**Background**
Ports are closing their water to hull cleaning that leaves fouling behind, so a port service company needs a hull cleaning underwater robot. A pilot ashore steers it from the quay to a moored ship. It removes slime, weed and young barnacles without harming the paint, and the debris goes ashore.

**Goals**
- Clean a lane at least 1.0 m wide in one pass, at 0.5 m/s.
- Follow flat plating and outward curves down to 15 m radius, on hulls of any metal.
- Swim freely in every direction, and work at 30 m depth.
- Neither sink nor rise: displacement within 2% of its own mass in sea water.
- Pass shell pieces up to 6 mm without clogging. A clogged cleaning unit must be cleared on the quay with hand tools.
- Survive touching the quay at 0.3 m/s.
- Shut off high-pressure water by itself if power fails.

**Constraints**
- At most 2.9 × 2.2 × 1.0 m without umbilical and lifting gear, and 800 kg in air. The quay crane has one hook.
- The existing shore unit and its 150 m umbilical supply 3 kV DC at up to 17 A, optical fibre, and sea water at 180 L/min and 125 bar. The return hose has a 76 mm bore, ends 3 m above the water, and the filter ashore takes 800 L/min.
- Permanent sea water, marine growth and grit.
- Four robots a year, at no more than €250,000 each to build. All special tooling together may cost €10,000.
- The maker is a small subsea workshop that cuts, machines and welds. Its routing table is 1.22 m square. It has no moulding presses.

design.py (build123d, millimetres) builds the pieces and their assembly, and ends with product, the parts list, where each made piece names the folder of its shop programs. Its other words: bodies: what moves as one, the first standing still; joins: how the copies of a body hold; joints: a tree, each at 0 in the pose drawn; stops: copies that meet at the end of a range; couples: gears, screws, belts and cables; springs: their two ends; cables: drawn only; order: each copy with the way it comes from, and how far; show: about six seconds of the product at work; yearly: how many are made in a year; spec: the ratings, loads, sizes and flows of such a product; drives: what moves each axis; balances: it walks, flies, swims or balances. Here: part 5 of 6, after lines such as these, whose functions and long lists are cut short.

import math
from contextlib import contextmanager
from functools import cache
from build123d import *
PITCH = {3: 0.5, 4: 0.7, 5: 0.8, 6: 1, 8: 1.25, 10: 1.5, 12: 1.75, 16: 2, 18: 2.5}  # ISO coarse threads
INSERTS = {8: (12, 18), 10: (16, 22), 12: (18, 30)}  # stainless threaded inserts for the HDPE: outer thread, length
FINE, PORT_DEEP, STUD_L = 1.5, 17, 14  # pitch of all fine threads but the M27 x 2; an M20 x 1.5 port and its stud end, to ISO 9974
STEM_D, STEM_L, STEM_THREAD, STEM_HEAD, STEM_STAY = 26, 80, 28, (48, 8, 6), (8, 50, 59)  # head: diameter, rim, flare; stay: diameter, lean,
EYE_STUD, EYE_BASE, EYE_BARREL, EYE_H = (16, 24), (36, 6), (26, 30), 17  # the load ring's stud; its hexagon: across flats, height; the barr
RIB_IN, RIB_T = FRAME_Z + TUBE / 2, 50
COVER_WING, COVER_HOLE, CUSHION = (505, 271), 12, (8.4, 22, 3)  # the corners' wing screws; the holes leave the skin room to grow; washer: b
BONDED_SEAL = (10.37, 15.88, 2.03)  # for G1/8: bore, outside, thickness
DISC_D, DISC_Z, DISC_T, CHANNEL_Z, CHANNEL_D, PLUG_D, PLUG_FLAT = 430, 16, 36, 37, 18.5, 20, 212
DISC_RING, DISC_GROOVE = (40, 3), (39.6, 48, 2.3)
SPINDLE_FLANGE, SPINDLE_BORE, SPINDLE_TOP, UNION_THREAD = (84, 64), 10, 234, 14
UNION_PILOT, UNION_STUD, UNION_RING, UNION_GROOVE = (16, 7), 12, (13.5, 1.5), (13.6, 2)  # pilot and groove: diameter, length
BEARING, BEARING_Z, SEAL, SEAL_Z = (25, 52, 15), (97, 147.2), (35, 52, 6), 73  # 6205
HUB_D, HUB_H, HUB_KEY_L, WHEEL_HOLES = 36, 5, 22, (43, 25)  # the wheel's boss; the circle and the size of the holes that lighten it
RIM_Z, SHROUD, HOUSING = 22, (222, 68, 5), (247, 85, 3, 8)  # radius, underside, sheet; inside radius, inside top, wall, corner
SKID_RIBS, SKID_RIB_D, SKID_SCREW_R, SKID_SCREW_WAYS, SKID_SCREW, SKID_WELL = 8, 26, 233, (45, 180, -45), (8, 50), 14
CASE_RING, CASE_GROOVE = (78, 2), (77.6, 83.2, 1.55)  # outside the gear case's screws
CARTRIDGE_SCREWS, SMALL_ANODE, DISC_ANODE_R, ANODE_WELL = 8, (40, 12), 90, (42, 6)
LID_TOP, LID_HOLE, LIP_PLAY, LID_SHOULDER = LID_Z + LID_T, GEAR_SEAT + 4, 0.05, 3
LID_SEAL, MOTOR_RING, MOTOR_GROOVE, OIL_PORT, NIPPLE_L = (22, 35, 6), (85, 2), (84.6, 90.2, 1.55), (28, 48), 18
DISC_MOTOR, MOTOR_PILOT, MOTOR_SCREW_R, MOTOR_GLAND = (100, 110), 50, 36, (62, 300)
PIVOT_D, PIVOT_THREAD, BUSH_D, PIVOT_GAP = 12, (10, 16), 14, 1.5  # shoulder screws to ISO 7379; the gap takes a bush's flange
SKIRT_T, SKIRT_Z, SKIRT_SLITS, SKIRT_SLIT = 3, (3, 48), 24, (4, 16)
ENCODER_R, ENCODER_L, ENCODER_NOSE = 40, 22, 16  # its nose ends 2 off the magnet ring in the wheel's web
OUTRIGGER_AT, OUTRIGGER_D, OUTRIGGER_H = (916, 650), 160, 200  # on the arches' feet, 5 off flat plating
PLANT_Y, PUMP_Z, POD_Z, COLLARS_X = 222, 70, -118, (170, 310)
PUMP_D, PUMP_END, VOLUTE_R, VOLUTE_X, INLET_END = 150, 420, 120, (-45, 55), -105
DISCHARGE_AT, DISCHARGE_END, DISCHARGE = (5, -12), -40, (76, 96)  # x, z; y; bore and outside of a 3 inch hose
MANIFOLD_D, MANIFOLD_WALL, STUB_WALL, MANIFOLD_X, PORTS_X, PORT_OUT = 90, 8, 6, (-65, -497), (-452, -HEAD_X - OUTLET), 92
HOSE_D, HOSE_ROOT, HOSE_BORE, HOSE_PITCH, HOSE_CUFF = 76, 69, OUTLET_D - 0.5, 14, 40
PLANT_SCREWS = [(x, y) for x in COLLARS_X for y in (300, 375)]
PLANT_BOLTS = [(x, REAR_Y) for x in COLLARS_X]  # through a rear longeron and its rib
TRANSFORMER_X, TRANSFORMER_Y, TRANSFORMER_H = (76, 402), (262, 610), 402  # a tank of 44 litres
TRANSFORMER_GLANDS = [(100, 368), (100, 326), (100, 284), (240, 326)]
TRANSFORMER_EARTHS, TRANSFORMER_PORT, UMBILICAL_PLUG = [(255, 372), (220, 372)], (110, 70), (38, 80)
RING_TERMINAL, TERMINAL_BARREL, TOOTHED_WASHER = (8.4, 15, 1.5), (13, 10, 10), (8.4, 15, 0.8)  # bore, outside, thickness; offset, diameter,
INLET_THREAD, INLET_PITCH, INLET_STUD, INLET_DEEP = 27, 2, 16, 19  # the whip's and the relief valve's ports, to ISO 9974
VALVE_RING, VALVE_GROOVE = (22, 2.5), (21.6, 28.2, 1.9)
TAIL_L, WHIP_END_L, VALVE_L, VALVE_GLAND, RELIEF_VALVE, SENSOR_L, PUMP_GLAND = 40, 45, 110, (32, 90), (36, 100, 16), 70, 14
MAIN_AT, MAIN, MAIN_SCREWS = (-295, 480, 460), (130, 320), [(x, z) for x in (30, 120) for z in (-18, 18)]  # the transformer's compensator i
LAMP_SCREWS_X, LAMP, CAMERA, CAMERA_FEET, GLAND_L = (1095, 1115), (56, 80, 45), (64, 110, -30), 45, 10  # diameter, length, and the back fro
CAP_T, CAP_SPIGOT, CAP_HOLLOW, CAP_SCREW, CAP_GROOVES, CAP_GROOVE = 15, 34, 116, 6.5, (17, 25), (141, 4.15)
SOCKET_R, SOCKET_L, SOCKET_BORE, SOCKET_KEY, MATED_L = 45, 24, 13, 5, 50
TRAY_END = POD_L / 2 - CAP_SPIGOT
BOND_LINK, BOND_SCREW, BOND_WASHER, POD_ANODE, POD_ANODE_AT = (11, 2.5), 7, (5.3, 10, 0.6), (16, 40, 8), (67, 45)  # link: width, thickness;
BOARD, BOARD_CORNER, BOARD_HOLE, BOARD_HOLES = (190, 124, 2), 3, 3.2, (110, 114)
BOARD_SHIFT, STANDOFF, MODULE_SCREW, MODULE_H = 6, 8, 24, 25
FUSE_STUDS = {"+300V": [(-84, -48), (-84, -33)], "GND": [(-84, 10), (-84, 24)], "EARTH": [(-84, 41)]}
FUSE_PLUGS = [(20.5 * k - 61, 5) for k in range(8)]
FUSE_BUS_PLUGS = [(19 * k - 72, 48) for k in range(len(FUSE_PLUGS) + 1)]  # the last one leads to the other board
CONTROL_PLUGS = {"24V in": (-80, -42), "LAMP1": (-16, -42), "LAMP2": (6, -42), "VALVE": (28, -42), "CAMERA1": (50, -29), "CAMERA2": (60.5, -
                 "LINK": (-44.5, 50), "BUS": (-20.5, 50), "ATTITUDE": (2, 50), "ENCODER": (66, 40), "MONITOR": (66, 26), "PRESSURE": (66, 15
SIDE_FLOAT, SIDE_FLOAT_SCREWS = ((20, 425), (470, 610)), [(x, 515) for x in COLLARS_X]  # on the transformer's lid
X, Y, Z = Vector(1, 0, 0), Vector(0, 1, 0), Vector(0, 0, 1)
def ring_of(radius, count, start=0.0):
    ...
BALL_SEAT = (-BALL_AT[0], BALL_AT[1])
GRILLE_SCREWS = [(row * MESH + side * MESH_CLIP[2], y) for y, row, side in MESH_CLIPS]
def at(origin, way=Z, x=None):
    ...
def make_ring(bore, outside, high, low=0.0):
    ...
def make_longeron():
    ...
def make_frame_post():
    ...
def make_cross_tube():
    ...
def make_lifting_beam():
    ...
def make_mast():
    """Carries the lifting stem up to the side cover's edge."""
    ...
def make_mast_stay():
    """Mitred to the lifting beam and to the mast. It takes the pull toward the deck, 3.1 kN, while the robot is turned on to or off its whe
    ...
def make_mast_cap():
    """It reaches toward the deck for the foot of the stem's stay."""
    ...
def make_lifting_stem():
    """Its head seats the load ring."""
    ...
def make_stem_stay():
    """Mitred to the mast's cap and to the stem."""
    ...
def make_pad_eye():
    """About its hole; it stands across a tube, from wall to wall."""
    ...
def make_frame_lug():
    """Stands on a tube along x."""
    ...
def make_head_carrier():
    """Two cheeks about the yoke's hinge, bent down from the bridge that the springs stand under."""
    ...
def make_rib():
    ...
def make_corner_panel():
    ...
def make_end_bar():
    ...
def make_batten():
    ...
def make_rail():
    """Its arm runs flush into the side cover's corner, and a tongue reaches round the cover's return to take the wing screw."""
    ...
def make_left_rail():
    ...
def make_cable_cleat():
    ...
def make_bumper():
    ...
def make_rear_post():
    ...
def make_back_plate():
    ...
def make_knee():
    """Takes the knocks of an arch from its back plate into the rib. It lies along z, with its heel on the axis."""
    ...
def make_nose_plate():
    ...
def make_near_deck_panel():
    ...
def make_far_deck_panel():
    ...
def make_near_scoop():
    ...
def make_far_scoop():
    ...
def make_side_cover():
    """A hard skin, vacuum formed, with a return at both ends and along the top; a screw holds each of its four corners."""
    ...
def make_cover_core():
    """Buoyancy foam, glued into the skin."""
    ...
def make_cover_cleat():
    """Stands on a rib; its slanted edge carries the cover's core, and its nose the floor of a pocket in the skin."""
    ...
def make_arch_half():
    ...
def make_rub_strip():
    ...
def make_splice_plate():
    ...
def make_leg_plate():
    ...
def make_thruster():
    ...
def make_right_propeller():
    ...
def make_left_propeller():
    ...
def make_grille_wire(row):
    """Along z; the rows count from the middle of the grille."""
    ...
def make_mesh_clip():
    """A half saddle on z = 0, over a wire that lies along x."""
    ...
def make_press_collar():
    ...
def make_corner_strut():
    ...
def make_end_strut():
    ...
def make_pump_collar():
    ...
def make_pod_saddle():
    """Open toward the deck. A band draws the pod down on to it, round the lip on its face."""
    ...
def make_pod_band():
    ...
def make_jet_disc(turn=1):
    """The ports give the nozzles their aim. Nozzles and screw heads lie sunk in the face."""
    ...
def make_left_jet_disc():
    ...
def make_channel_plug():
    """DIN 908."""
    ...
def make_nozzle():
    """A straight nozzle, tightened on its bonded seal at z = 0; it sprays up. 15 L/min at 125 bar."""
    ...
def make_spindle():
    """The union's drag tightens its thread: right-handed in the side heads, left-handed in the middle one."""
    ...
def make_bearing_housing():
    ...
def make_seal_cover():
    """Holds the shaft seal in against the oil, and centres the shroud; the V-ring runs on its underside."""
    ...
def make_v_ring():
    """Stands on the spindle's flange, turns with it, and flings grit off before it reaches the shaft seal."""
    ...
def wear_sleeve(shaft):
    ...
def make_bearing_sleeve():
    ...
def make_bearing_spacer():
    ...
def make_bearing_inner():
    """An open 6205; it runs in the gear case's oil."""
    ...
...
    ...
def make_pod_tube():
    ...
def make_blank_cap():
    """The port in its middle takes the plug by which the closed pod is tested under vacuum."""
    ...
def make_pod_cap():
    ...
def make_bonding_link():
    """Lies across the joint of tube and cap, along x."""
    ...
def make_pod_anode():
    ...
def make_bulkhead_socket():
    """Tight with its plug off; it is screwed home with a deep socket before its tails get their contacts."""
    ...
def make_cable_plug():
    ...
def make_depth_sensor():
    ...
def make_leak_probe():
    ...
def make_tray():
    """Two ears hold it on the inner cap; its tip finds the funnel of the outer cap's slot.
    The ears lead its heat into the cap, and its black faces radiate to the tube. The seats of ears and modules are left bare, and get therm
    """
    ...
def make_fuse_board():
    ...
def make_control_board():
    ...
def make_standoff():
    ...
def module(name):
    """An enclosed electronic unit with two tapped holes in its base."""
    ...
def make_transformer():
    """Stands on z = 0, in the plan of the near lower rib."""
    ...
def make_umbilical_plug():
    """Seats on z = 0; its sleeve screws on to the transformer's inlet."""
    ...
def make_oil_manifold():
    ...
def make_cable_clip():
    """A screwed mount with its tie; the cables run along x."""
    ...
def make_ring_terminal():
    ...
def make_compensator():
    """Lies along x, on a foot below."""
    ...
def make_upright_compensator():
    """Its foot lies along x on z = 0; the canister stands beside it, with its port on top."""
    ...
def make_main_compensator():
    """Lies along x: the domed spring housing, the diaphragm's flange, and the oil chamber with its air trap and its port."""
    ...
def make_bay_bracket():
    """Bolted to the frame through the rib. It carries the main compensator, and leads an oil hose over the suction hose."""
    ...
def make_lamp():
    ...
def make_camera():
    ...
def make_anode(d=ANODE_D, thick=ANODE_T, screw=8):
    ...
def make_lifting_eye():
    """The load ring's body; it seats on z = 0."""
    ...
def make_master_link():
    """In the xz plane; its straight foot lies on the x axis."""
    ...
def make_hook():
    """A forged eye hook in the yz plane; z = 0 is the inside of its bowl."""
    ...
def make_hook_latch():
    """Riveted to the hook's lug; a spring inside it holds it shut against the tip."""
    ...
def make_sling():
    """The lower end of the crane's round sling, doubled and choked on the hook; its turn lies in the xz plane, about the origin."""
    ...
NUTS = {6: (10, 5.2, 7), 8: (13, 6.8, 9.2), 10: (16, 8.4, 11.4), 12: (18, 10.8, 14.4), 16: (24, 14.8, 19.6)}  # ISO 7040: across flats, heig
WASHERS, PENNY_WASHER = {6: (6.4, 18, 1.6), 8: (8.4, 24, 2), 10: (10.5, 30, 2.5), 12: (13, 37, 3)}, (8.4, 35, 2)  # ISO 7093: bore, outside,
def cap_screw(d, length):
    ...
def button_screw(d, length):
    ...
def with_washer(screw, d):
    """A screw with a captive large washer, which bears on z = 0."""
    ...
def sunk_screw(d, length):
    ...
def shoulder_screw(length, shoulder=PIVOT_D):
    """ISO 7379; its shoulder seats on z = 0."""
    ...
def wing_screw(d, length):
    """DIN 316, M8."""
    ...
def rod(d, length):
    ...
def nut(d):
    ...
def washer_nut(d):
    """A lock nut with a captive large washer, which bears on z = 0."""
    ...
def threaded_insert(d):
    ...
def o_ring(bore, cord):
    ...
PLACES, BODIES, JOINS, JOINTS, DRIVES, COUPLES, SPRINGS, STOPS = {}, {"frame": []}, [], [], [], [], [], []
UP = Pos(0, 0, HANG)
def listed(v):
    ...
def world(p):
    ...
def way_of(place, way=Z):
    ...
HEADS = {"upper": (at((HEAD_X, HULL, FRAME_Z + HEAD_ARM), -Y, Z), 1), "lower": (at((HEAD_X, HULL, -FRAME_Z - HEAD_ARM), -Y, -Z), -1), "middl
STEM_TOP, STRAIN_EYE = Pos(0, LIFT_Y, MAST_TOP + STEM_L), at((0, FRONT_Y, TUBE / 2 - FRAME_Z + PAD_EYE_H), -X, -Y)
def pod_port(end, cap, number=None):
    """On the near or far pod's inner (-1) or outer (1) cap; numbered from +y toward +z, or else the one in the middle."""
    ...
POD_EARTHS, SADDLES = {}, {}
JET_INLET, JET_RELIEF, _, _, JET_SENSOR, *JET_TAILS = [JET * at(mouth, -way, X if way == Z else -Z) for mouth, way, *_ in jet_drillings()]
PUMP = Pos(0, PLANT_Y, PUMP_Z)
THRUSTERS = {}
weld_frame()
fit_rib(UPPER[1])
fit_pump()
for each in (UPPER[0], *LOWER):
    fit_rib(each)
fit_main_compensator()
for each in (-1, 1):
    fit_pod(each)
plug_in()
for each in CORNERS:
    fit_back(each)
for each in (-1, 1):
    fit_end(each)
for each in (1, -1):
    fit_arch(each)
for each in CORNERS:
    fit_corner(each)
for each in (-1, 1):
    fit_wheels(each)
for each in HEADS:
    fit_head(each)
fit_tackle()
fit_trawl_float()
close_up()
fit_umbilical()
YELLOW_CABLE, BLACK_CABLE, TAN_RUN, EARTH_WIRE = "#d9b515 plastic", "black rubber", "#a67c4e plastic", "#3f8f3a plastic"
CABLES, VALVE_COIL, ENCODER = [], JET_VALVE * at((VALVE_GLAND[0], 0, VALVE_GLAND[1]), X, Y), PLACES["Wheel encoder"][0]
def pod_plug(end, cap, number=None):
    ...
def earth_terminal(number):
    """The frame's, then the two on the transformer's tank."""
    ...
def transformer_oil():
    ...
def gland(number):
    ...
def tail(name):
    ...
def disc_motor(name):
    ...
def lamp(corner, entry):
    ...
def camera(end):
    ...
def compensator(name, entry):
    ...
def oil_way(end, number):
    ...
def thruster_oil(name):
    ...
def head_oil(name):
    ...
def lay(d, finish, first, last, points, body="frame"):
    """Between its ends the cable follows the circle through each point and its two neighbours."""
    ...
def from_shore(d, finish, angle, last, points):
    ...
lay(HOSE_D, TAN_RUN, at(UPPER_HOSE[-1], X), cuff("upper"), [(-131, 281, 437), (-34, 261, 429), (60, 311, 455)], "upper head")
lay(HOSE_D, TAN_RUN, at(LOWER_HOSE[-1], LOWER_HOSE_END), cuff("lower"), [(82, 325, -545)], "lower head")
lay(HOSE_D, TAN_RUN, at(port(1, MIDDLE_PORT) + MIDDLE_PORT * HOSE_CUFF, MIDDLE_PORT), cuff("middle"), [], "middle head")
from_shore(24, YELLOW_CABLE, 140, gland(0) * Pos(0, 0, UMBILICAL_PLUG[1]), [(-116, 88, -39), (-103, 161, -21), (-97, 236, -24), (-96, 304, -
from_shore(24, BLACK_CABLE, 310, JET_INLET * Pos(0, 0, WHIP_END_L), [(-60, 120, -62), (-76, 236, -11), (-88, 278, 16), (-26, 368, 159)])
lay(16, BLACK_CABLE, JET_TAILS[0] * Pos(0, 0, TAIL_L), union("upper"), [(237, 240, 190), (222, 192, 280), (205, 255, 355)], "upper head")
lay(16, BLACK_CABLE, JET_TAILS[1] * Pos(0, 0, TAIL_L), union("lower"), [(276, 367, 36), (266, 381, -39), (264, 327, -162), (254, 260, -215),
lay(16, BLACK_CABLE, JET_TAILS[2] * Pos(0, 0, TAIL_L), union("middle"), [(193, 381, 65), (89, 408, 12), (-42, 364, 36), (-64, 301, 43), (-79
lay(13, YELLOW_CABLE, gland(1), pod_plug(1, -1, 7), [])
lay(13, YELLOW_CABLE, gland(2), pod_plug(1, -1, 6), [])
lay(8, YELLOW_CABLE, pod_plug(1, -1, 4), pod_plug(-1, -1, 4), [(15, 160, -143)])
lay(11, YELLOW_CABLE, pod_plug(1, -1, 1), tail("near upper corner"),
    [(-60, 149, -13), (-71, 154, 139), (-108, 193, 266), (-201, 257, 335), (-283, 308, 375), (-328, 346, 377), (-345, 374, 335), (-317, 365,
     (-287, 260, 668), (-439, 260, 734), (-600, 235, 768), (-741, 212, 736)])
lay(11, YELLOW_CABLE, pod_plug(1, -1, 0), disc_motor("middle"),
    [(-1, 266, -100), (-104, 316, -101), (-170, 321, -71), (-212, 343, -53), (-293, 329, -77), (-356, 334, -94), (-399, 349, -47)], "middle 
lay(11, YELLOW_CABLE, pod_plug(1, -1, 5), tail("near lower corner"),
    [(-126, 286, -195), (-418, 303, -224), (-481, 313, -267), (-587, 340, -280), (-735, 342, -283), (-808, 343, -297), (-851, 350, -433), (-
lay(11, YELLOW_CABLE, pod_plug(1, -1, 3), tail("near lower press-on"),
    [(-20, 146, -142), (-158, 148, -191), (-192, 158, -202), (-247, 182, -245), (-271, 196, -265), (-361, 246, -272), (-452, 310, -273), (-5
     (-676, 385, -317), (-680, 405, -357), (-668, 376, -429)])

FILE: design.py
lay(11, YELLOW_CABLE, pod_plug(1, -1, 2), tail("near end"),
    [(-31, 175, -75), (-89, 132, -95), (-234, 120, -105), (-383, 116, -112), (-416, 126, -131), (-555, 148, -140), (-674, 166, -140), (-735, 209, -140), (-838, 313, -124), (-887, 364, -119),
     (-1013, 320, -34), (-1141, 396, -11), (-1177, 392, -7), (-1204, 359, -2)])
# 300 V: the outputs of the power pod's outer cap
lay(12, YELLOW_CABLE, pod_plug(1, 1, 2), PUMP * at((PUMP_END + PUMP_GLAND, 0, 0), X), [(523, 208, -53), (527, 212, -24), (509, 215, 12), (468, 219, 58)])
lay(11, YELLOW_CABLE, pod_plug(1, 1, 1), disc_motor("upper"),
    [(514, 241, -61), (517, 243, -27), (486, 244, -3), (463, 245, -4), (411, 257, -34), (347, 371, 103), (311, 327, 169), (265, 332, 230), (274, 356, 301), (266, 372, 374), (282, 348, 439),
     (318, 348, 500), (247, 360, 577)], "upper head")
lay(11, BLACK_CABLE, pod_plug(1, 1, 6), disc_motor("lower"),
    [(517, 251, -154), (527, 286, -142), (508, 315, -138), (440, 329, -153), (401, 286, -333), (412, 264, -479), (327, 298, -748), (254, 303, -751)], "lower head")
lay(11, YELLOW_CABLE, pod_plug(1, 1, 3), tail("far upper corner"),
    [(518, 168, -86), (522, 148, -58), (507, 137, -33), (488, 136, -8), (488, 146, 53), (492, 170, 149), (480, 179, 174), (484, 233, 227), (496, 289, 276), (587, 339, 280), (738, 342, 284),
     (808, 343, 297), (851, 350, 436), (843, 336, 582), (867, 229, 665)])
lay(11, YELLOW_CABLE, pod_plug(1, 1, 0), tail("far upper press-on"),
    [(519, 264, -91), (537, 265, -57), (536, 265, -21), (533, 265, 94), (516, 272, 125), (480, 300, 182), (486, 306, 257), (536, 344, 289), (567, 341, 294), (608, 338, 291), (644, 346, 298),
     (685, 389, 346), (667, 375, 428)])
lay(11, YELLOW_CABLE, pod_plug(1, 1, 5), tail("far lower corner"),
    [(513, 213, -154), (529, 247, -138), (517, 281, -137), (499, 299, -148), (458, 309, -170), (435, 323, -268), (590, 341, -280), (738, 342, -284), (811, 343, -299), (851, 350, -436), (843, 336, -582),
     (867, 229, -665)])
lay(11, YELLOW_CABLE, pod_plug(1, 1, 7), tail("far lower press-on"),
    [(515, 272, -127), (530, 308, -117), (520, 338, -124), (477, 361, -138), (430, 346, -196), (517, 356, -286), (621, 342, -292), (653, 367, -293), (677, 394, -317), (686, 396, -357), (668, 374, -427)])
lay(11, YELLOW_CABLE, pod_plug(1, 1, 4), tail("far end"),
    [(520, 179, -135), (708, 182, -130), (761, 236, -135), (815, 287, -114), (891, 363, -115), (942, 386, -70), (980, 347, -10), (1080, 325, -10), (1110, 351, -25), (1149, 382, -29), (1184, 382, -19),
     (1204, 357, -6)])
# Earth: from the transformer's tank into the power pod, and to the frame
lay(8, EARTH_WIRE, earth_terminal(2), pod_plug(1, -1), [(-83, 281, -171)])
lay(8, EARTH_WIRE, earth_terminal(1), earth_terminal(0), [(-285, 382, -201)])
# Control pod
lay(6, BLACK_CABLE, pod_plug(-1, -1, 7), gland(3), [(-21, 272, -139), (-14, 288, -148), (-28, 303, -165), (-52, 302, -167), (-77, 293, -159), (-117, 310, -152), (-170, 318, -175), (-220, 318, -225)])
lay(6, BLACK_CABLE, pod_plug(-1, -1, 1), VALVE_COIL * Pos(3, 0, 0), [(11, 282, -43), (36, 322, -7)])
lay(7, BLACK_CABLE, pod_plug(-1, -1, 5), camera(-1),
    [(-19, 211, -165), (-12, 230, -188), (-30, 247, -200), (-76, 254, -197), (-103, 252, -211), (-154, 324, -200), (-236, 385, -200), (-341, 395, -186), (-377, 412, -154), (-416, 450, -144),
     (-483, 479, -158), (-539, 485, -214), (-671, 485, -230), (-746, 485, -217), (-760, 475, -168), (-780, 461, -123), (-825, 452, -26)])
lay(7, BLACK_CABLE, pod_plug(-1, -1, 0), camera(1),
    [(-1, 260, -76), (74, 270, -76), (139, 333, -134), (217, 398, -145), (373, 418, -150), (412, 458, -149), (517, 485, -208), (697, 485, -231), (725, 485, -230), (793, 475, -96), (818, 467, -60)])
lay(6, BLACK_CABLE, pod_plug(-1, -1, 6), ENCODER * Pos(0, 0, ENCODER_L),
    [(-24, 246, -160), (-16, 271, -152), (-34, 295, -146), (-134, 326, -103), (-161, 357, -91), (-336, 412, -92), (-420, 462, -100), (-492, 488, -143), (-541, 497, -214), (-671, 497, -230),
     (-748, 497, -219), (-772, 492, -168), (-800, 496, -112), (-850, 508, -78), (-892, 517, -85)])
lay(6, BLACK_CABLE, pod_plug(-1, -1, 3), lamp((-1, -1), 1),
    [(-19, 171, -109), (-23, 137, -126), (-85, 126, -123), (-237, 120, -124), (-379, 122, -132), (-421, 137, -150), (-511, 169, -151), (-696, 179, -160), (-799, 279, -164), (-828, 309, -187),
     (-956, 368, -195)])
lay(6, BLACK_CABLE, pod_plug(-1, -1, 2), lamp((1, -1), -1), [(41, 242, -66), (163, 307, -64), (283, 322, -141), (439, 376, -237), (480, 380, -261), (666, 388, -275), (944, 410, -286)])
# Links from lamp to lamp and from valve to sensor
lay(6, BLACK_CABLE, lamp((-1, -1), -1), lamp((-1, 1), 0),
    [(-1108, 435, -237), (-1099, 439, -219), (-1118, 436, -189), (-1162, 420, -184), (-1198, 400, -120), (-1205, 400, 72), (-1158, 409, 201), (-1138, 403, 197), (-1115, 403, 198), (-1100, 413, 214),
     (-1108, 425, 233)])
lay(6, BLACK_CABLE, lamp((1, -1), 1), lamp((1, 1), 0), [(1084, 418, -245), (1007, 399, 19), (1011, 395, 115)])
lay(6, BLACK_CABLE, VALVE_COIL * Pos(-3, 0, 0), JET_SENSOR * Pos(0, 0, SENSOR_L), [(84, 366, 65), (81, 355, 82), (112, 340, 105), (162, 338, 111), (370, 350, 113), (415, 358, 127), (425, 368, 156)])
# Oil
lay(6, BLACK_CABLE, at(Vector(MAIN_AT) + X * (MAIN[1] / 2 + GLAND_L), X), transformer_oil(),
    [(-84, 463, 447), (-69, 404, 376), (-79, 377, 277), (-78, 350, 199), (-109, 339, 79), (-135, 349, -59), (-132, 344, -151), (-122, 279, -217), (-120, 212, -257), (-113, 198, -311)])
lay(6, BLACK_CABLE, compensator("near", -1), thruster_oil("near end"), [(-1174, 227, -77), (-1116, 336, -63), (-1199, 347, 13)])
lay(6, BLACK_CABLE, compensator("far", -1), thruster_oil("far end"), [(1188, 63, -47), (1215, 132, -40), (1219, 198, -68), (1239, 288, -82), (1234, 335, -52)])
lay(6, BLACK_CABLE, compensator("near", 1), oil_way(-1, 0),
    [(-1197, 143, -149), (-1196, 155, -129), (-1159, 146, -102), (-1153, 82, -91), (-1167, 63, -94), (-1188, 34, -152), (-1163, 24, -190), (-966, 19, -180), (-908, 24, -198), (-905, 24, -222),
     (-905, 24, -246), (-897, 27, -291), (-848, 45, -287), (-841, 56, -283), (-829, 73, -284), (-803, 82, -285), (-621, 128, -284), (-580, 163, -297), (-570, 168, -312), (-553, 174, -323),
     (-533, 182, -317)])
lay(6, BLACK_CABLE, compensator("far", 1), oil_way(1, 0),
    [(1171, 66, -54), (1180, 116, -69), (1170, 141, -150), (1120, 129, -200), (1059, 70, -205), (962, 30, -182), (912, 25, -189), (905, 24, -222), (905, 24, -243), (896, 26, -291), (873, 30, -299),
     (840, 57, -284), (824, 71, -280), (803, 84, -279), (617, 123, -278), (583, 162, -299), (574, 170, -312), (558, 176, -324), (533, 182, -319)])
lay(6, BLACK_CABLE, oil_way(-1, 6), thruster_oil("near lower corner"),
    [(-531, 291, -318), (-549, 304, -324), (-561, 311, -316), (-576, 317, -292), (-591, 326, -280), (-661, 328, -294), (-748, 331, -279), (-780, 332, -285), (-829, 349, -396), (-839, 351, -504),
     (-839, 345, -525), (-862, 312, -548), (-901, 229, -634), (-901, 199, -647)])
lay(6, BLACK_CABLE, oil_way(-1, 5), thruster_oil("near lower press-on"),
    [(-530, 275, -318), (-549, 290, -324), (-575, 310, -301), (-616, 332, -287), (-639, 325, -312), (-637, 331, -344), (-633, 357, -376), (-656, 360, -406)])
lay(6, BLACK_CABLE, oil_way(-1, 3), thruster_oil("near upper corner"),
    [(-523, 240, -324), (-503, 282, -336), (-495, 302, -289), (-496, 266, -105), (-498, 208, -28), (-485, 160, 60), (-484, 155, 200), (-467, 194, 280), (-399, 267, 298), (-287, 332, 276),
     (-239, 386, 351), (-241, 395, 470), (-286, 391, 547), (-343, 381, 578), (-450, 338, 598), (-600, 272, 505), (-718, 262, 423), (-825, 330, 440), (-845, 351, 508), (-842, 331, 592),
     (-858, 266, 652)])
lay(6, BLACK_CABLE, oil_way(-1, 2), head_oil("middle"),
    [(-521, 219, -317), (-493, 223, -328), (-475, 221, -308), (-473, 218, -296), (-469, 205, -268), (-418, 210, -248), (-409, 223, -245), (-391, 251, -214), (-347, 286, -197)], "middle head")
lay(6, BLACK_CABLE, oil_way(1, 6), thruster_oil("far lower corner"),
    [(531, 292, -318), (548, 306, -324), (561, 319, -311), (571, 326, -286), (643, 332, -281), (730, 329, -282), (782, 332, -286), (825, 346, -388), (838, 351, -490), (840, 340, -534), (863, 312, -548),
     (892, 287, -614), (908, 222, -644)])
lay(6, BLACK_CABLE, oil_way(1, 5), thruster_oil("far lower press-on"), [(535, 275, -320), (551, 287, -324), (583, 323, -290), (616, 331, -288), (634, 320, -327), (625, 329, -364), (661, 359, -450)])
lay(6, BLACK_CABLE, oil_way(1, 4), thruster_oil("far upper corner"),
    [(513, 251, -324), (478, 249, -317), (476, 249, -286), (491, 256, -261), (485, 251, -196), (486, 284, -133), (442, 268, -25), (443, 265, 114), (482, 265, 199), (478, 265, 269), (601, 330, 280),
     (745, 332, 284), (791, 333, 291), (820, 344, 354), (839, 351, 492), (832, 351, 585), (848, 349, 603), (897, 290, 653), (919, 253, 657), (913, 197, 665)])
lay(6, BLACK_CABLE, oil_way(1, 3), thruster_oil("far upper press-on"),
    [(520, 229, -317), (488, 198, -318), (469, 198, -267), (485, 146, -155), (485, 139, -60), (485, 122, -15), (485, 134, 79), (485, 156, 172), (497, 256, 273), (573, 309, 285), (586, 324, 288),
     (634, 327, 297), (638, 328, 360), (640, 347, 372), (647, 364, 391), (659, 359, 412)])
lay(6, BLACK_CABLE, oil_way(1, 2), head_oil("upper"),
    [(514, 220, -315), (490, 220, -320), (476, 218, -307), (475, 219, -285), (490, 224, -258), (487, 233, -216), (475, 244, -198), (462, 276, -165), (454, 287, -145), (450, 290, -98), (449, 290, -74),
     (425, 287, -34), (391, 287, -1), (375, 295, 15), (344, 309, 48), (336, 310, 71), (321, 318, 115), (304, 322, 132)], "upper head")
lay(6, BLACK_CABLE, oil_way(1, 1), head_oil("lower"), [(520, 205, -322), (499, 227, -329), (486, 235, -313), (476, 232, -286), (446, 231, -263), (370, 281, -284), (339, 316, -287)], "lower head")
# The umbilical's aramid strength member is spliced to a pad eye, and takes its pull off plugs and hoses
from_shore(10, BLACK_CABLE, 245, STRAIN_EYE, [(-56, 61, -140)])


# ---------------------------------------------------------------- leads inside the pods

LEAD_H, LEAD_BEND, LEAD = 36, 14, "#b3261e plastic"


def inner_mouth(end, cap, number=None):
    return pod_port(end, cap, number) * at((0, 0, -STUD_L), -Z)


def plug(board, where, high):
    return board * Pos(where[0], -where[1], BOARD[2] + high)


def module_socket(name, number):
    return PLACES[name][0] * Pos(0, 12 * number, MODULE_H)


def wire(d, tray, first, last, finish=LEAD):
    """Runs above the parts on the tray, and changes sides round the tray's end."""
    a, b = ((tray.inverse() * place).position for place in (first, last))
    on_cap = abs(a.X) > TRAY_END - 5
    way = -1 if a.X + b.X * (not on_cap) < 0 else 1
    over = lambda p: [(x, 0.8 * p.Y, math.copysign(max(abs(p.Z) + LEAD_BEND, LEAD_H), p.Z)) for x in (way * (TRAY_END - 14), p.X + way * LEAD_BEND)[: 1 + (way * p.X < TRAY_END - 50)]]
    leaving = [(p, X * way) for p in over(a)[::-1] if not on_cap]
    crossing = [((way * (TRAY_END + 14), 0.3 * (a.Y + b.Y), 0), Z * b.Z + X * on_cap * way * -10)] * (a.Z * b.Z < 0)
    coming = [(p, X * -way) for p in over(b)]
    if on_cap and way > 0:  # an outer cap's tail lies in a hairpin, and reaches its plug with the tray drawn out
        high, turn = coming[0][0][2], 30 - TRAY_END
        coming = [((x, y, high), along) for x, y, along in ((TRAY_END - 14, b.Y - math.copysign(2 * LEAD_BEND, b.Y), -X), (turn, b.Y - math.copysign(2 * LEAD_BEND, b.Y), -X),
                                                          (turn - LEAD_BEND, b.Y - math.copysign(LEAD_BEND, b.Y), Y * b.Y), (turn, b.Y, X), (b.X - LEAD_BEND, b.Y, X))]
    run = [first, *[tray * at(p, along) for p, along in (*leaving, *crossing, *coming)], last * Rot(180, 0, 0)]
    CABLES.append({"d": d, "finish": finish, "through": [["frame", world(place.position), listed(way_of(place))] for place in run]})


def wire_power_pod(tray):
    outputs = ([(-1, 5), (-1, 3), (1, 7), (1, 5), (1, 4), (1, 3), None, (-1, 4)], [(-1, 2), (-1, 1), (-1, 0), (1, 0), (1, 6), (1, 1), (1, 2), None])  # cap and socket
    for board, mouths in zip(PLACES["Fuse board"], outputs):
        for (net, studs), number in zip(FUSE_STUDS.items(), (7, 6, None)):
            for where in studs:
                wire(6, tray, inner_mouth(1, -1, number), plug(board, where, 9), EARTH_WIRE if net == "EARTH" else LEAD)
        for where, mouth in zip(FUSE_PLUGS, mouths):
            if mouth:
                wire(4, tray, inner_mouth(1, *mouth), plug(board, where, 28))
    jumper(4, EARTH_WIRE, inner_mouth(1, -1), POD_EARTHS[1, -1])
    jumper(4, EARTH_WIRE, inner_mouth(1, 1, 5), POD_EARTHS[1, 1])
    jumper(2, LEAD, inner_mouth(1, -1, 4), PLACES["Leak probe"][1])
    # The bus goes from board to board round the tray's end
    lay(3, LEAD, *[plug(board, FUSE_BUS_PLUGS[-1], 7) for board in PLACES["Fuse board"]], [(390, 255, -151), (396, 227, -123), (375, 190, -83)])


def jumper(d, finish, mouth, seat):
    """From a socket to a lug or probe on the rim of the same cap."""
    inward = Vector(0, PLANT_Y - seat.position.Y, POD_Z - seat.position.Z).normalized()
    lay(d, finish, mouth, at((seat * Pos(0, 0, 2.5)).position + inward * 4.5, inward), [])


def wire_control_pod(tray):
    on_board = lambda name: plug(PLACES["Control board"][0], CONTROL_PLUGS[name], 12 if name in ("24V in", "LAMP1", "LAMP2", "VALVE") else 7)
    for number, name in ((4, "BUS"), (4, "LEAK2"), (None, "DEPTH"), (1, "VALVE"), (1, "PRESSURE"), (5, "CAMERA1"), (0, "CAMERA2"), (6, "ENCODER"), (3, "LAMP1"), (2, "LAMP2")):
        wire(3, tray, inner_mouth(-1, -1, number), on_board(name))
    wire(2, tray, PLACES["Leak probe"][0] * Pos(0, 0, 3), on_board("LEAK1"))
    # The monitor takes both poles and earth from the link to the power pod; its trip contact lies in the umbilical's pilot pair
    for number, name, k in ((4, "Converter", -1), (4, "Insulation monitor", -2), (7, "Insulation monitor", 0), (7, "Network switch", -2), (5, "Network switch", -1), (0, "Network switch", 0)):
        wire(3, tray, inner_mouth(-1, -1, number), module_socket(name, k))
    for name, unit, k in (("24V in", "Converter", 1), ("SWITCH", "Network switch", 1), ("LINK", "Network switch", 2), ("MONITOR", "Insulation monitor", 2), ("ATTITUDE", "Attitude sensor", 0)):
        wire(3, tray, on_board(name), module_socket(unit, k))
    jumper(3, EARTH_WIRE, inner_mouth(-1, -1, 4), POD_EARTHS[-1, -1])


wire_control_pod(PLACES["Tray"][0])
wire_power_pod(PLACES["Tray"][1])


def copies(name, piece):
    return [UP * place * piece for place in PLACES[name]]


if __name__ == "__main__":
    assembly = Compound(children=[
        *copies("Longeron", make_longeron()),  # Longeron
        *copies("Frame post", make_frame_post()),  # Frame post
        *copies("Cross tube", make_cross_tube()),  # Cross tube
        *copies("Lifting beam", make_lifting_beam()),  # Lifting beam
        *copies("Mast", make_mast()),  # Mast
        *copies("Mast stay", make_mast_stay()),  # Mast stay
        *copies("Mast cap", make_mast_cap()),  # Mast cap
        *copies("Lifting stem", make_lifting_stem()),  # Lifting stem
        *copies("Stem stay", make_stem_stay()),  # Stem stay
        *copies("Pad eye", make_pad_eye()),  # Pad eye
        *copies("Head carrier", make_head_carrier()),  # Head carrier
        *copies("Frame lug", make_frame_lug()),  # Frame lug
        *copies("Rib", make_rib()),  # Rib
        *copies("Corner panel", make_corner_panel()),  # Corner panel
        *copies("End bar", make_end_bar()),  # End bar
        *copies("Batten", make_batten()),  # Batten
        *copies("Rail", make_rail()),  # Rail
        *copies("Left rail", make_left_rail()),  # Left rail
        *copies("Cable cleat", make_cable_cleat()),  # Cable cleat
        *copies("Rear post", make_rear_post()),  # Rear post
        *copies("Back plate", make_back_plate()),  # Back plate
        *copies("Nose plate", make_nose_plate()),  # Nose plate
        *copies("Near deck panel", make_near_deck_panel()),  # Near deck panel
        *copies("Far deck panel", make_far_deck_panel()),  # Far deck panel
        *copies("Cover cleat", make_cover_cleat()),  # Cover cleat
        *copies("Arch half", make_arch_half()),  # Arch half
        *copies("Wheel beam", make_wheel_beam()),  # Wheel beam
        *copies("Skid ring", make_skid_ring()),  # Skid ring
        *copies("Manifold pipe", make_manifold_pipe()),  # Manifold pipe
        *copies("Manifold stub", make_manifold_stub()),  # Manifold stub
        *copies("Manifold end", make_manifold_end()),  # Manifold end
        *copies("Tank tube", make_tank_tube()),  # Tank tube
        *copies("Tank base", make_tank_base()),  # Tank base
        *copies("Tank lid", make_tank_lid()),  # Tank lid
        *copies("Bumper", make_bumper()),  # Bumper
        *copies("Rub strip", make_rub_strip()),  # Rub strip
        *copies("Near scoop", make_near_scoop()),  # Near scoop
        *copies("Far scoop", make_far_scoop()),  # Far scoop
        *copies("Side cover", make_side_cover()),  # Side cover
        *copies("Cover core", make_cover_core()),  # Cover core
        *copies("Wedge float", make_wedge_float()),  # Wedge float
        *copies("Hull float", make_hull_float()),  # Hull float
        *copies("Bay float", make_bay_float()),  # Bay float
        *copies("Far hull float", make_far_hull_float()),  # Far hull float
        *copies("Corner float", make_corner_float()),  # Corner float
        *copies("Flow fairing", make_flow_fairing()),  # Flow fairing
        *copies("Left flow fairing", make_left_flow_fairing()),  # Left flow fairing
        *copies("Lower side float", make_side_float()),  # Lower side float
        *copies("Splice plate", make_splice_plate()),  # Splice plate
        *copies("Leg plate", make_leg_plate()),  # Leg plate
        *copies("Grille wire 274", make_grille_wire(0)),  # Grille wire 274
        *copies("Grille wire 268", make_grille_wire(1)),  # Grille wire 268
        *copies("Grille wire 250", make_grille_wire(2)),  # Grille wire 250
        *copies("Grille wire 216", make_grille_wire(3)),  # Grille wire 216
        *copies("Grille wire 158", make_grille_wire(4)),  # Grille wire 158
        *copies("Spindle", make_spindle()),  # Spindle
        *copies("Left spindle", make_spindle()),  # Left spindle
        *copies("Seal cover", make_seal_cover()),  # Seal cover
        *copies("Bearing sleeve", make_bearing_sleeve()),  # Bearing sleeve
        *copies("Pinion", make_pinion()),  # Pinion
        *copies("Stop post", make_stop_post()),  # Stop post
        *copies("Roller shim", make_roller_shim()),  # Roller shim
        *copies("Bonding link", make_bonding_link()),  # Bonding link
        *copies("Press-on collar", make_press_collar()),  # Press-on collar
        *copies("Corner strut", make_corner_strut()),  # Corner strut
        *copies("End strut", make_end_strut()),  # End strut
        *copies("Pump collar", make_pump_collar()),  # Pump collar
        *copies("Pod saddle", make_pod_saddle()),  # Pod saddle
        *copies("Jet disc", make_jet_disc()),  # Jet disc
        *copies("Left jet disc", make_left_jet_disc()),  # Left jet disc
        *copies("Bearing housing", make_bearing_housing()),  # Bearing housing
        *copies("Bearing spacer", make_bearing_spacer()),  # Bearing spacer
        *copies("Gear case", make_gear_case()),  # Gear case
        *copies("Gear lid", make_gear_lid()),  # Gear lid
        *copies("Shroud spacer", make_shroud_spacer()),  # Shroud spacer
        *copies("Head plate", make_head_plate()),  # Head plate
        *copies("Outlet stub", make_outlet_stub()),  # Outlet stub
        *copies("Hinge block", make_hinge_block()),  # Hinge block
        *copies("Head yoke", make_head_yoke()),  # Head yoke
        *copies("Gimbal ring", make_gimbal_ring()),  # Gimbal ring
        *copies("Knee", make_knee()),  # Knee
        *copies("Jet manifold", make_jet_manifold()),  # Jet manifold
        *copies("Pod tube", make_pod_tube()),  # Pod tube
        *copies("Pod cap", make_pod_cap()),  # Pod cap
        *copies("Blank cap", make_blank_cap()),  # Blank cap
        *copies("Shroud", make_shroud()),  # Shroud
        *copies("Head housing", make_head_housing()),  # Head housing
        *copies("Tray", make_tray()),  # Tray

        *copies("Bay bracket", make_bay_bracket()),  # Bay bracket
        *copies("Head spring", make_head_spring()),  # Head spring
        *copies("Gear wheel", make_gear_wheel()),  # Gear wheel
        *copies("Skirt", make_skirt()),  # Skirt
        *copies("Gear gasket", make_gear_gasket()),  # Gear gasket
        *copies("Fuse board", make_fuse_board()),  # Fuse board
        *copies("Control board", make_control_board()),  # Control board
        *copies("Right thruster", make_thruster()),  # Right thruster
        *copies("Right propeller", make_right_propeller()),  # Right propeller
        *copies("Left thruster", make_thruster()),  # Left thruster
        *copies("Left propeller", make_left_propeller()),  # Left propeller
        *copies("Disc motor", make_disc_motor()),  # Disc motor
        *copies("Motor shaft", make_motor_shaft()),  # Motor shaft
        *copies("Suction pump", make_pump()),  # Suction pump
        *copies("Impeller", make_impeller()),  # Impeller
        *copies("Transformer", make_transformer()),  # Transformer
        *copies("Compensator", make_compensator()),  # Compensator
        *copies("Upright compensator", make_upright_compensator()),  # Upright compensator
        *copies("Main compensator", make_main_compensator()),  # Main compensator
        *copies("Oil manifold", make_oil_manifold()),  # Oil manifold
        *copies("Oil nipple", make_oil_nipple()),  # Oil nipple
        *copies("Cable clip", make_cable_clip()),  # Cable clip
        *copies("Mesh clip", make_mesh_clip()),  # Mesh clip
        *copies("Earth terminal", make_ring_terminal()),  # Earth terminal
        *copies("Lamp", make_lamp()),  # Lamp
        *copies("Camera", make_camera()),  # Camera
        *copies("Converter", module("Converter")),  # Converter
        *copies("Network switch", module("Network switch")),  # Network switch
        *copies("Insulation monitor", module("Insulation monitor")),  # Insulation monitor
        *copies("Attitude sensor", module("Attitude sensor")),  # Attitude sensor
        *copies("Umbilical plug", make_umbilical_plug()),  # Umbilical plug
        *copies("Feed socket", make_bulkhead_socket()),  # Feed socket
        *copies("Feed plug", make_cable_plug()),  # Feed plug
        *copies("Power socket", make_bulkhead_socket()),  # Power socket
        *copies("Power plug", make_cable_plug()),  # Power plug
        *copies("Signal socket", make_bulkhead_socket()),  # Signal socket
        *copies("Signal plug", make_cable_plug()),  # Signal plug
        *copies("Fibre socket", make_bulkhead_socket()),  # Fibre socket
        *copies("Fibre plug", make_cable_plug()),  # Fibre plug
        *copies("Hose tail", make_hose_tail()),  # Hose tail
        *copies("Whip end", make_whip_end()),  # Whip end
        *copies("Jet valve", make_jet_valve()),  # Jet valve
        *copies("Relief valve", make_relief_valve()),  # Relief valve
        *copies("Pressure sensor", make_pressure_sensor()),  # Pressure sensor
        *copies("Depth sensor", make_depth_sensor()),  # Depth sensor
        *copies("Leak probe", make_leak_probe()),  # Leak probe
        *copies("Fill plug", make_fill_plug()),  # Fill plug
        *copies("Plug", make_channel_plug()),  # Plug
        *copies("Nozzle", make_nozzle()),  # Nozzle
        *copies("Nozzle seal", make_ring(*BONDED_SEAL)),  # Nozzle seal
        *copies("Rotary union", make_union_body()),  # Rotary union
        *copies("Union rotor", make_union_rotor()),  # Union rotor
        *copies("Left rotary union", make_union_body()),  # Left rotary union
        *copies("Left union rotor", make_union_rotor()),  # Left union rotor
        *copies("Bearing outer ring", make_bearing_outer()),  # Bearing outer ring
        *copies("Bearing inner ring", make_bearing_inner()),  # Bearing inner ring
        *copies("Shaft seal", shaft_seal(SEAL)),  # Shaft seal
        *copies("Lid seal", shaft_seal(LID_SEAL)),  # Lid seal
        *copies("Shaft wear sleeve", wear_sleeve(SEAL[0])),  # Shaft wear sleeve
        *copies("Lid wear sleeve", wear_sleeve(LID_SEAL[0])),  # Lid wear sleeve
        *copies("V-ring", make_v_ring()),  # V-ring
        *copies("Spindle nut", make_lock_nut()),  # Spindle nut
        *copies("Wheel key", parallel_key(6, HUB_KEY_L)),  # Wheel key
        *copies("Pinion key", parallel_key(5, 20)),  # Pinion key
        *copies("Wheel circlip", circlip(21, 1.2, 2.8)),  # Wheel circlip
        *copies("Pinion circlip", circlip(13.4, 1, 2.1)),  # Pinion circlip
        *copies("Disc O-ring", o_ring(*DISC_RING)),  # Disc O-ring
        *copies("Case O-ring", o_ring(*CASE_RING)),  # Case O-ring
        *copies("Union O-ring", o_ring(*UNION_RING)),  # Union O-ring
        *copies("Motor O-ring", o_ring(*MOTOR_RING)),  # Motor O-ring
        *copies("Valve O-ring", o_ring(*VALVE_RING)),  # Valve O-ring
        *copies("Cap O-ring", o_ring(CAP_GROOVE[0], 3)),  # Cap O-ring
        *copies("Hinge bush", flanged_bush(7)),  # Hinge bush
        *copies("Gimbal bush", flanged_bush(24)),  # Gimbal bush
        *copies("Buffer", make_buffer()),  # Buffer
        *copies("Skirt clamp", band_clamp(2 * (HOUSING[0] + HOUSING[2] + SKIRT_T), 12)),  # Skirt clamp
        *copies("Hose clamp", band_clamp(HOSE_D, 12)),  # Hose clamp
        *copies("Manifold clamp", band_clamp(MANIFOLD_D, 20)),  # Manifold clamp
        *copies("Discharge clamp", band_clamp(DISCHARGE[1], 16)),  # Discharge clamp
        *copies("Pod band", make_pod_band()),  # Pod band
        *copies("Upper hose", make_upper_hose()),  # Upper hose
        *copies("Lower hose", make_lower_hose()),  # Lower hose
        *copies("Hose cuff", make_hose_cuff()),  # Hose cuff
        *copies("Stretch hose cuff", make_hose_cuff()),  # Stretch hose cuff
        *copies("Discharge hose", make_discharge_hose()),  # Discharge hose
        *copies("Umbilical sleeve", make_sleeve()),  # Umbilical sleeve
        *copies("Sleeve strap", make_sleeve_strap()),  # Sleeve strap
        *copies("Hose tie", make_hose_tie()),  # Hose tie
        *copies("Fixed castor", make_fixed_castor()),  # Fixed castor
        *copies("Fixed wheel", make_wheel()),  # Fixed wheel
        *copies("Castor plate", make_castor_plate()),  # Castor plate
        *copies("Castor fork", make_castor_fork()),  # Castor fork
        *copies("Castor wheel", make_wheel()),  # Castor wheel
        *copies("Outrigger", make_outrigger()),  # Outrigger
        *copies("Outrigger wheel", make_wheel(OUTRIGGER_D)),  # Outrigger wheel
        *copies("Roller", make_roller()),  # Roller
        *copies("Roller swivel", make_roller_swivel()),  # Roller swivel
        *copies("Roller fork", make_roller_fork()),  # Roller fork
        *copies("Wheel encoder", make_wheel_encoder()),  # Wheel encoder
        *copies("Anode", make_anode()),  # Anode
        *copies("Small anode", make_anode(*SMALL_ANODE, 6)),  # Small anode
        *copies("Pod anode", make_pod_anode()),  # Pod anode
        *copies("Trawl float", make_trawl_float()),  # Trawl float
        *copies("Cover washer", make_ring(*PENNY_WASHER)),  # Cover washer
        *copies("Cushion washer", make_ring(*CUSHION)),  # Cushion washer
        *copies("Master link", make_master_link()),  # Master link
        *copies("Lifting eye", make_lifting_eye()),  # Lifting eye
        *copies("Hook", make_hook()),  # Hook
        *copies("Hook latch", make_hook_latch()),  # Hook latch
        *copies("Sling", make_sling()),  # Sling
        *copies("Standoff", make_standoff()),  # Standoff
        *copies("Insert M8", threaded_insert(8)),  # Insert M8
        *copies("Insert M10", threaded_insert(10)),  # Insert M10
        *copies("Insert M12", threaded_insert(12)),  # Insert M12
        *copies("Button screw M4x10, thread lock", button_screw(4, 10)),  # Button screw M4x10, thread lock
        *copies("Button screw M5x8", button_screw(5, 8)),  # Button screw M5x8
        *copies("Button screw M5x12", button_screw(5, 12)),  # Button screw M5x12
        *copies("Button screw M6x20", button_screw(6, 20)),  # Button screw M6x20
        *copies("Button screw M8x30 with washer, thread lock", with_washer(button_screw(8, 30), 8)),  # Button screw M8x30 with washer, thread lock
        *copies("Button screw M8x45 with washer", with_washer(button_screw(8, 45), 8)),  # Button screw M8x45 with washer
        *copies("Button screw M8x60, thread lock", button_screw(8, 60)),  # Button screw M8x60, thread lock
        *copies("Button screw M8x55 with washer", with_washer(button_screw(8, 55), 8)),  # Button screw M8x55 with washer
        *copies("Button screw M8x65 with washer", with_washer(button_screw(8, 65), 8)),  # Button screw M8x65 with washer
        *copies("Button screw M8x70 with washer", with_washer(button_screw(8, 70), 8)),  # Button screw M8x70 with washer
        *copies("Button screw M8x80", button_screw(8, 80)),  # Button screw M8x80
        *copies("Button screw M8x80 with washer", with_washer(button_screw(8, 80), 8)),  # Button screw M8x80 with washer
        *copies("Button screw M8x90 with washer", with_washer(button_screw(8, 90), 8)),  # Button screw M8x90 with washer
        *copies("Cap screw M3x6", cap_screw(3, 6)),  # Cap screw M3x6
        *copies("Cap screw M6x20, thread lock", cap_screw(6, 20)),  # Cap screw M6x20, thread lock
        *copies("Cap screw M6x25, thread lock", cap_screw(6, 25)),  # Cap screw M6x25, thread lock
        *copies("Cap screw M6x50 with washer, thread lock", with_washer(cap_screw(6, 50), 6)),  # Cap screw M6x50 with washer, thread lock
        *copies("Cap screw M8x16", cap_screw(8, 16)),  # Cap screw M8x16
        *copies("Cap screw M8x20", cap_screw(8, 20)),  # Cap screw M8x20
        *copies("Cap screw M8x30, thread lock", cap_screw(8, 30)),  # Cap screw M8x30, thread lock
        *copies("Cap screw M8x35", cap_screw(8, 35)),  # Cap screw M8x35
        *copies("Cap screw M8x35, thread lock", cap_screw(8, 35)),  # Cap screw M8x35, thread lock
        *copies("Cap screw M10x25", cap_screw(10, 25)),  # Cap screw M10x25
        *copies("Cap screw M10x45", cap_screw(10, 45)),  # Cap screw M10x45
        *copies("Cap screw M10x130", cap_screw(10, 130)),  # Cap screw M10x130
        *copies("Cap screw M10x240", cap_screw(10, 240)),  # Cap screw M10x240
        *copies("Cap screw M12x35", cap_screw(12, 35)),  # Cap screw M12x35
        *copies("Cap screw M12x80", cap_screw(12, 80)),  # Cap screw M12x80
        *copies("Cap screw M12x110 with washer", with_washer(cap_screw(12, 110), 12)),  # Cap screw M12x110 with washer
        *copies("Lock nut M6", nut(6)),  # Lock nut M6
        *copies("Lock nut M8", nut(8)),  # Lock nut M8
        *copies("Lock nut M10", nut(10)),  # Lock nut M10
        *copies("Lock nut M16", nut(16)),  # Lock nut M16
        *copies("Lock nut M8 with washer", washer_nut(8)),  # Lock nut M8 with washer
        *copies("Lock nut M12 with washer", washer_nut(12)),  # Lock nut M12 with washer
        *copies("Rod M10x560", rod(10, 560)),  # Rod M10x560
        *copies("Rod M16x310", rod(16, 310)),  # Rod M16x310
        *copies("Shoulder screw 8x50", shoulder_screw(*SKID_SCREW[::-1])),  # Shoulder screw 8x50
        *copies("Shoulder screw 12x10", shoulder_screw(10)),  # Shoulder screw 12x10
        *copies("Shoulder screw 12x25", shoulder_screw(25)),  # Shoulder screw 12x25
        *copies("Sunk screw M8x50", sunk_screw(8, 50)),  # Sunk screw M8x50
        *copies("Sunk screw M8x70", sunk_screw(8, 70)),  # Sunk screw M8x70
        *copies("Washer M10", make_ring(*WASHERS[10])),  # Washer M10
        *copies("Toothed washer M5", make_ring(*BOND_WASHER)),  # Toothed washer M5
        *copies("Toothed washer M8", make_ring(*TOOTHED_WASHER)),  # Toothed washer M8
        *copies("Wing screw M8x25", wing_screw(8, 25)),  # Wing screw M8x25
        *copies("Wing screw M8x50", wing_screw(8, 50)),  # Wing screw M8x50
        *copies("Wing screw M8x80", wing_screw(8, 80)),  # Wing screw M8x80
    ])


STAINLESS, BRASS, ZINC, YELLOW_STEEL = ("stainless steel 316", "stainless steel"), ("brass C360", "brass"), ("zinc", "zinc"), ("alloy steel 42CrMo4", "#d8b520 paint")
BLACK_STAINLESS, GEAR_STEEL = ("stainless steel 316", "blackened steel"), ("alloy steel 42CrMo4", "blackened steel")
ANODISED, BLACK_UNIT, BLUE_UNIT = ("aluminium 6061-T6", "black anodised aluminium"), ("aluminium 6061-T6", "#17181b paint"), ("stainless steel 316", "#141d4a paint")
PAINTED_SHEET, YELLOW_SHEET, BARE_SHEET = ("aluminium 5052-H32", "#2a2d33 paint"), ("aluminium 5052-H32", "#d9b515 paint"), ("aluminium 5052-H32", "aluminium")
BLACK_PE, GREY_PE, BLACK_PP, BLACK_ASA = ("HDPE", "#1e2024 plastic"), ("HDPE", "#8b9097 plastic"), ("PP", "#1a1c20 plastic"), ("ASA", "#23262c plastic")
BLACK_FOAM = ("foam", "#1e2024 paint")  # rigid closed-cell PVC of 100 kg/m3, which takes a two-pack coat
ACETAL, RED_ABS, TYRE, LAMINATE = ("acetal (POM)", "white plastic"), ("ABS", "#d5281c plastic"), ("TPU", "#5a5d62 plastic"), ("FR4", "green plastic")
RUBBER, NBR, FKM, TAN_HOSE = ("rubber EPDM", "black rubber"), ("rubber NBR", "black rubber"), ("rubber FKM", "black rubber"), ("TPU", "#a67c4e plastic")
NAVY_CLOTH, BLUE_WEBBING, PALE_WEBBING = ("fabric", "#151a2c paint"), ("fabric", "#1e9be0 paint"), ("fabric", "#b9bb94 paint")


def made(folder, material, finish, **more):
    return {"folder": folder, "material": material, "finish": finish, **more}


def bought(what, material, finish, **more):
    return {"bought": what, "material": material, "finish": finish, **more}


def thread(d, start, end, male=False, pitch=None):
    return {"male": male, "d": d, "pitch": pitch or PITCH[d], "from": listed(start), "to": listed(end)}


def sems(head, d, length):
    return bought(f"{head} screw M{d} x {length} with captive large washer", *STAINLESS, threads=[thread(d, (0, 0, 0), (0, 0, WASHERS[d][2] - length), True)])


def bought_nut(d):
    return bought(f"lock nut M{d} with captive large washer", *STAINLESS, threads=[thread(d, (0, 0, WASHERS[d][2]), (0, 0, WASHERS[d][2] + NUTS[d][2]))])


def bought_insert(d):
    outer, long = INSERTS[d]
    return bought(f"key-locking threaded insert M{d}, outer thread M{outer}, {long} long", *STAINLESS, threads=[thread(d, (0, 0, 0), (0, 0, -long)), thread(outer, (0, 0, 0), (0, 0, -long), True)])


def in_head(*p):
    return world((HEADS["upper"][0] * Pos(*p)).position)


def working(turns, rise, wheels, steer):
    move = {name: 360 * turns for name in (*THRUSTERS, "impeller")}
    for name, (_, side) in HEADS.items():
        move |= {f"{name} disc": (-180 if name == "middle" else 180) * turns, f"{name} yoke": -rise, f"{name} gimbal": 1.25 * rise, f"{name} head": side * rise / 4}
    move |= {joint["name"]: steer for joint in JOINTS if joint["name"].endswith("castor") or "swivel" in joint["name"]}
    return move | {joint["name"]: wheels for joint in JOINTS if joint["name"].endswith("wheel") or "roller" in joint["name"]}


PORT_THREAD = thread(PLUG_D, (0, 0, 0), (0, 0, -STUD_L), True, FINE)
INLET_THREADS = [thread(INLET_THREAD, (0, 0, 0), (0, 0, -INLET_STUD), True, INLET_PITCH)]
SLEEVE_THREAD = thread(PLUG_D, (0, 0, SOCKET_L - 12), (0, 0, SOCKET_L), False, FINE)
PIVOT_THREADS = [thread(PIVOT_THREAD[0], (0, 0, 0), (0, 0, -PIVOT_THREAD[1]), True)]
UNION_THREADS = [thread(UNION_THREAD, (0, 0, SPINDLE_TOP - UNION_PILOT[1]), (0, 0, SPINDLE_TOP - UNION_PILOT[1] + 0.5 - UNION_STUD), True, FINE)]
TRANSFORMER_THREADS = [*[thread(8, (*p, 0), (*p, 24)) for p in PLANT_SCREWS], *[thread(8, (*p, 2), (*p, 24)) for p in TRANSFORMER_EARTHS],
                       *[thread(12, (*p, 0), (*p, 32)) for p in PLANT_BOLTS], *[thread(10, (*p, TRANSFORMER_H), (*p, TRANSFORMER_H - 34)) for p in SIDE_FLOAT_SCREWS],
                       thread(30, (*TRANSFORMER_GLANDS[0], 14), (*TRANSFORMER_GLANDS[0], 2), True, FINE)]
MODULE_THREADS = [thread(4, (0, k * MODULE_SCREW, 0), (0, k * MODULE_SCREW, 8)) for k in (-1, 1)]

product = {
    "name": "Hull cleaning underwater robot",
    "yearly": 4,
    "balances": True,
    "pieces": {
        "Longeron": made("longeron", *STAINLESS),
        "Frame post": made("frame_post", *STAINLESS),
        "Cross tube": made("cross_tube", *STAINLESS),
        "Lifting beam": made("lifting_beam", *STAINLESS),
        "Mast": made("mast", *STAINLESS),
        "Mast stay": made("mast_stay", *STAINLESS),
        "Mast cap": made("mast_cap", *STAINLESS),
        "Lifting stem": made("lifting_stem", *STAINLESS, threads=[thread(EYE_STUD[0], (0, 0, STEM_L), (0, 0, STEM_L - STEM_THREAD))]),
        "Stem stay": made("stem_stay", STAINLESS[0], BLACK_UNIT[1]),
        "Pad eye": made("pad_eye", *STAINLESS),
        "Head carrier": made("head_carrier", *STAINLESS),
        "Frame lug": made("frame_lug", *STAINLESS),
        "Rib": made("rib", *BLACK_PE, threads=[thread(16, (*BALL_SEAT, -RIB_T / 2), (*BALL_SEAT, RIB_T / 2))]),
        "Corner panel": made("corner_panel", *BLACK_PE),
        "End bar": made("end_bar", *BLACK_PE),
        "Batten": made("batten", *BLACK_PE),
        "Rail": made("rail", *BLACK_PE),
        "Left rail": made("left_rail", *BLACK_PE),
        "Cable cleat": made("cable_cleat", *BLACK_PE),
        "Rear post": made("rear_post", *BLACK_PE),
        "Back plate": made("back_plate", *BLACK_PE),
        "Nose plate": made("nose_plate", *BLACK_PE),
        "Near deck panel": made("near_deck_panel", *BLACK_PE),
        "Far deck panel": made("far_deck_panel", *BLACK_PE),
        "Cover cleat": made("cover_cleat", *BLACK_PE),
        "Arch half": made("arch_half", *BLACK_PE),
        "Wheel beam": made("wheel_beam", *BLACK_PE),
        "Skid ring": made("skid_ring", *BLACK_PE),
        "Manifold pipe": made("manifold_pipe", *BLACK_PE),
        "Manifold stub": made("manifold_stub", *BLACK_PE),
        "Manifold end": made("manifold_end", *BLACK_PE),
        "Tank tube": made("tank_tube", *BLACK_PE),
        "Tank base": made("tank_base", *BLACK_PE),
        "Tank lid": made("tank_lid", *BLACK_PE),
        "Bumper": made("bumper", *GREY_PE),
        "Rub strip": made("rub_strip", *GREY_PE),
        "Near scoop": made("near_scoop", *BLACK_PP),
        "Far scoop": made("far_scoop", *BLACK_PP),
        "Side cover": made("side_cover", *BLACK_ASA),
        "Cover core": made("cover_core", *BLACK_FOAM),
        "Wedge float": made("wedge_float", *BLACK_FOAM),
        "Hull float": made("hull_float", *BLACK_FOAM),
        "Bay float": made("bay_float", *BLACK_FOAM),
        "Far hull float": made("far_hull_float", *BLACK_FOAM),
        "Corner float": made("corner_float", *BLACK_FOAM),
        "Flow fairing": made("flow_fairing", *BLACK_FOAM),
        "Left flow fairing": made("left_flow_fairing", *BLACK_FOAM),
        "Lower side float": made("side_float", *BLACK_FOAM),
        "Splice plate": made("splice_plate", *PAINTED_SHEET),
        "Leg plate": made("leg_plate", *PAINTED_SHEET),
        "Grille wire 274": made("grille_wire_274", *STAINLESS),
        "Grille wire 268": made("grille_wire_268", *STAINLESS),
        "Grille wire 250": made("grille_wire_250", *STAINLESS),
        "Grille wire 216": made("grille_wire_216", *STAINLESS),
        "Grille wire 158": made("grille_wire_158", *STAINLESS),
        "Spindle": made("spindle", *STAINLESS),
        "Left spindle": made("left_spindle", *STAINLESS),
        "Seal cover": made("seal_cover", *STAINLESS),
        "Bearing sleeve": made("bearing_sleeve", *STAINLESS),
        "Pinion": made("pinion", *GEAR_STEEL),
        "Stop post": made("stop_post", *STAINLESS),
        "Roller shim": made("roller_shim", *STAINLESS),
        "Bonding link": made("bonding_link", *STAINLESS),
        "Press-on collar": made("press_collar", *ANODISED),
        "Corner strut": made("corner_strut", *ANODISED),
        "End strut": made("end_strut", *ANODISED),
        "Pump collar": made("pump_collar", *ANODISED),
        "Pod saddle": made("pod_saddle", *ANODISED),
        "Jet disc": made("jet_disc", *ANODISED),
        "Left jet disc": made("left_jet_disc", *ANODISED),
        "Bearing housing": made("bearing_housing", *ANODISED),
        "Bearing spacer": made("bearing_spacer", *ANODISED),
        "Gear case": made("gear_case", *ANODISED),
        "Gear lid": made("gear_lid", *ANODISED),
        "Shroud spacer": made("shroud_spacer", *ANODISED),
        "Head plate": made("head_plate", *ANODISED),
        "Outlet stub": made("outlet_stub", ANODISED[0], YELLOW_SHEET[1]),
        "Hinge block": made("hinge_block", *ANODISED),
        "Head yoke": made("head_yoke", *ANODISED),
        "Gimbal ring": made("gimbal_ring", *ANODISED),
        "Knee": made("knee", *ANODISED),
        "Jet manifold": made("jet_manifold", *ANODISED),
        "Pod tube": made("pod_tube", *ANODISED),
        "Pod cap": made("pod_cap", *ANODISED),
        "Blank cap": made("blank_cap", *ANODISED),
        "Shroud": made("shroud", *YELLOW_SHEET),
        "Head housing": made("head_housing", *YELLOW_SHEET),
        "Tray": made("tray", BARE_SHEET[0], ANODISED[1]),
        "Bay bracket": made("bay_bracket", PAINTED_SHEET[0], "#7d8a9c paint"),
        "Head spring": made("head_spring", *STAINLESS),
        "Gear wheel": made("gear_wheel", *GEAR_STEEL),
        "Skirt": made("skirt", *RUBBER),
        "Gear gasket": made("gear_gasket", *NBR),
        "Fuse board": made("fuse_board", *LAMINATE),
        "Control board": made("control_board", *LAMINATE),
        "Right thruster": bought("ducted subsea thruster, right hand, brushless motor 300 V 3 kW 18 N m 1600 rpm with driver and Hall encoder, oil filled", *BLACK_UNIT, grams=8400, threads=[thread(4, (*p, 0), (*p, -12)) for p in GRILLE_SCREWS]),
        "Right propeller": bought("ducted subsea thruster, right hand, brushless motor 300 V 3 kW 18 N m 1600 rpm with driver and Hall encoder, oil filled", *BLACK_UNIT, grams=900),
        "Left thruster": bought("ducted subsea thruster, left hand, brushless motor 300 V 3 kW 18 N m 1600 rpm with driver and Hall encoder, oil filled", *BLACK_UNIT, grams=8400, threads=[thread(4, (*p, 0), (*p, -12)) for p in GRILLE_SCREWS]),
        "Left propeller": bought("ducted subsea thruster, left hand, brushless motor 300 V 3 kW 18 N m 1600 rpm with driver and Hall encoder, oil filled", *BLACK_UNIT, grams=900),
        "Disc motor": bought("subsea brushless motor 300 V 2.6 kW 8 N m 3100 rpm with driver and Hall encoder, oil filled", *BLACK_UNIT, grams=5300, threads=[thread(6, (*p, LID_TOP), (*p, LID_TOP + 12)) for p in ring_of(MOTOR_SCREW_R, 4, 45)]),
        "Motor shaft": bought("subsea brushless motor 300 V 2.6 kW 8 N m 3100 rpm with driver and Hall encoder, oil filled", *STAINLESS),
        "Suction pump": bought("submersible solids pump, brushless motor 300 V 5.5 kW 18 N m 2900 rpm with driver and Hall encoder", *BLUE_UNIT, grams=42000),
        "Impeller": bought("submersible solids pump, brushless motor 300 V 5.5 kW 18 N m 2900 rpm with driver and Hall encoder", *STAINLESS, grams=2300),
        "Transformer": bought("oil-filled subsea DC transformer (isolated 20 kHz converter) in a 44 litre tank, 3 kV DC to 300 V DC 165 A, 240 A for a minute, with fibre junction", *BLACK_UNIT, grams=80000, threads=TRANSFORMER_THREADS),
        "Compensator": bought("oil compensator 0.4 litre, 0.7 bar", *BLACK_UNIT, grams=1300),
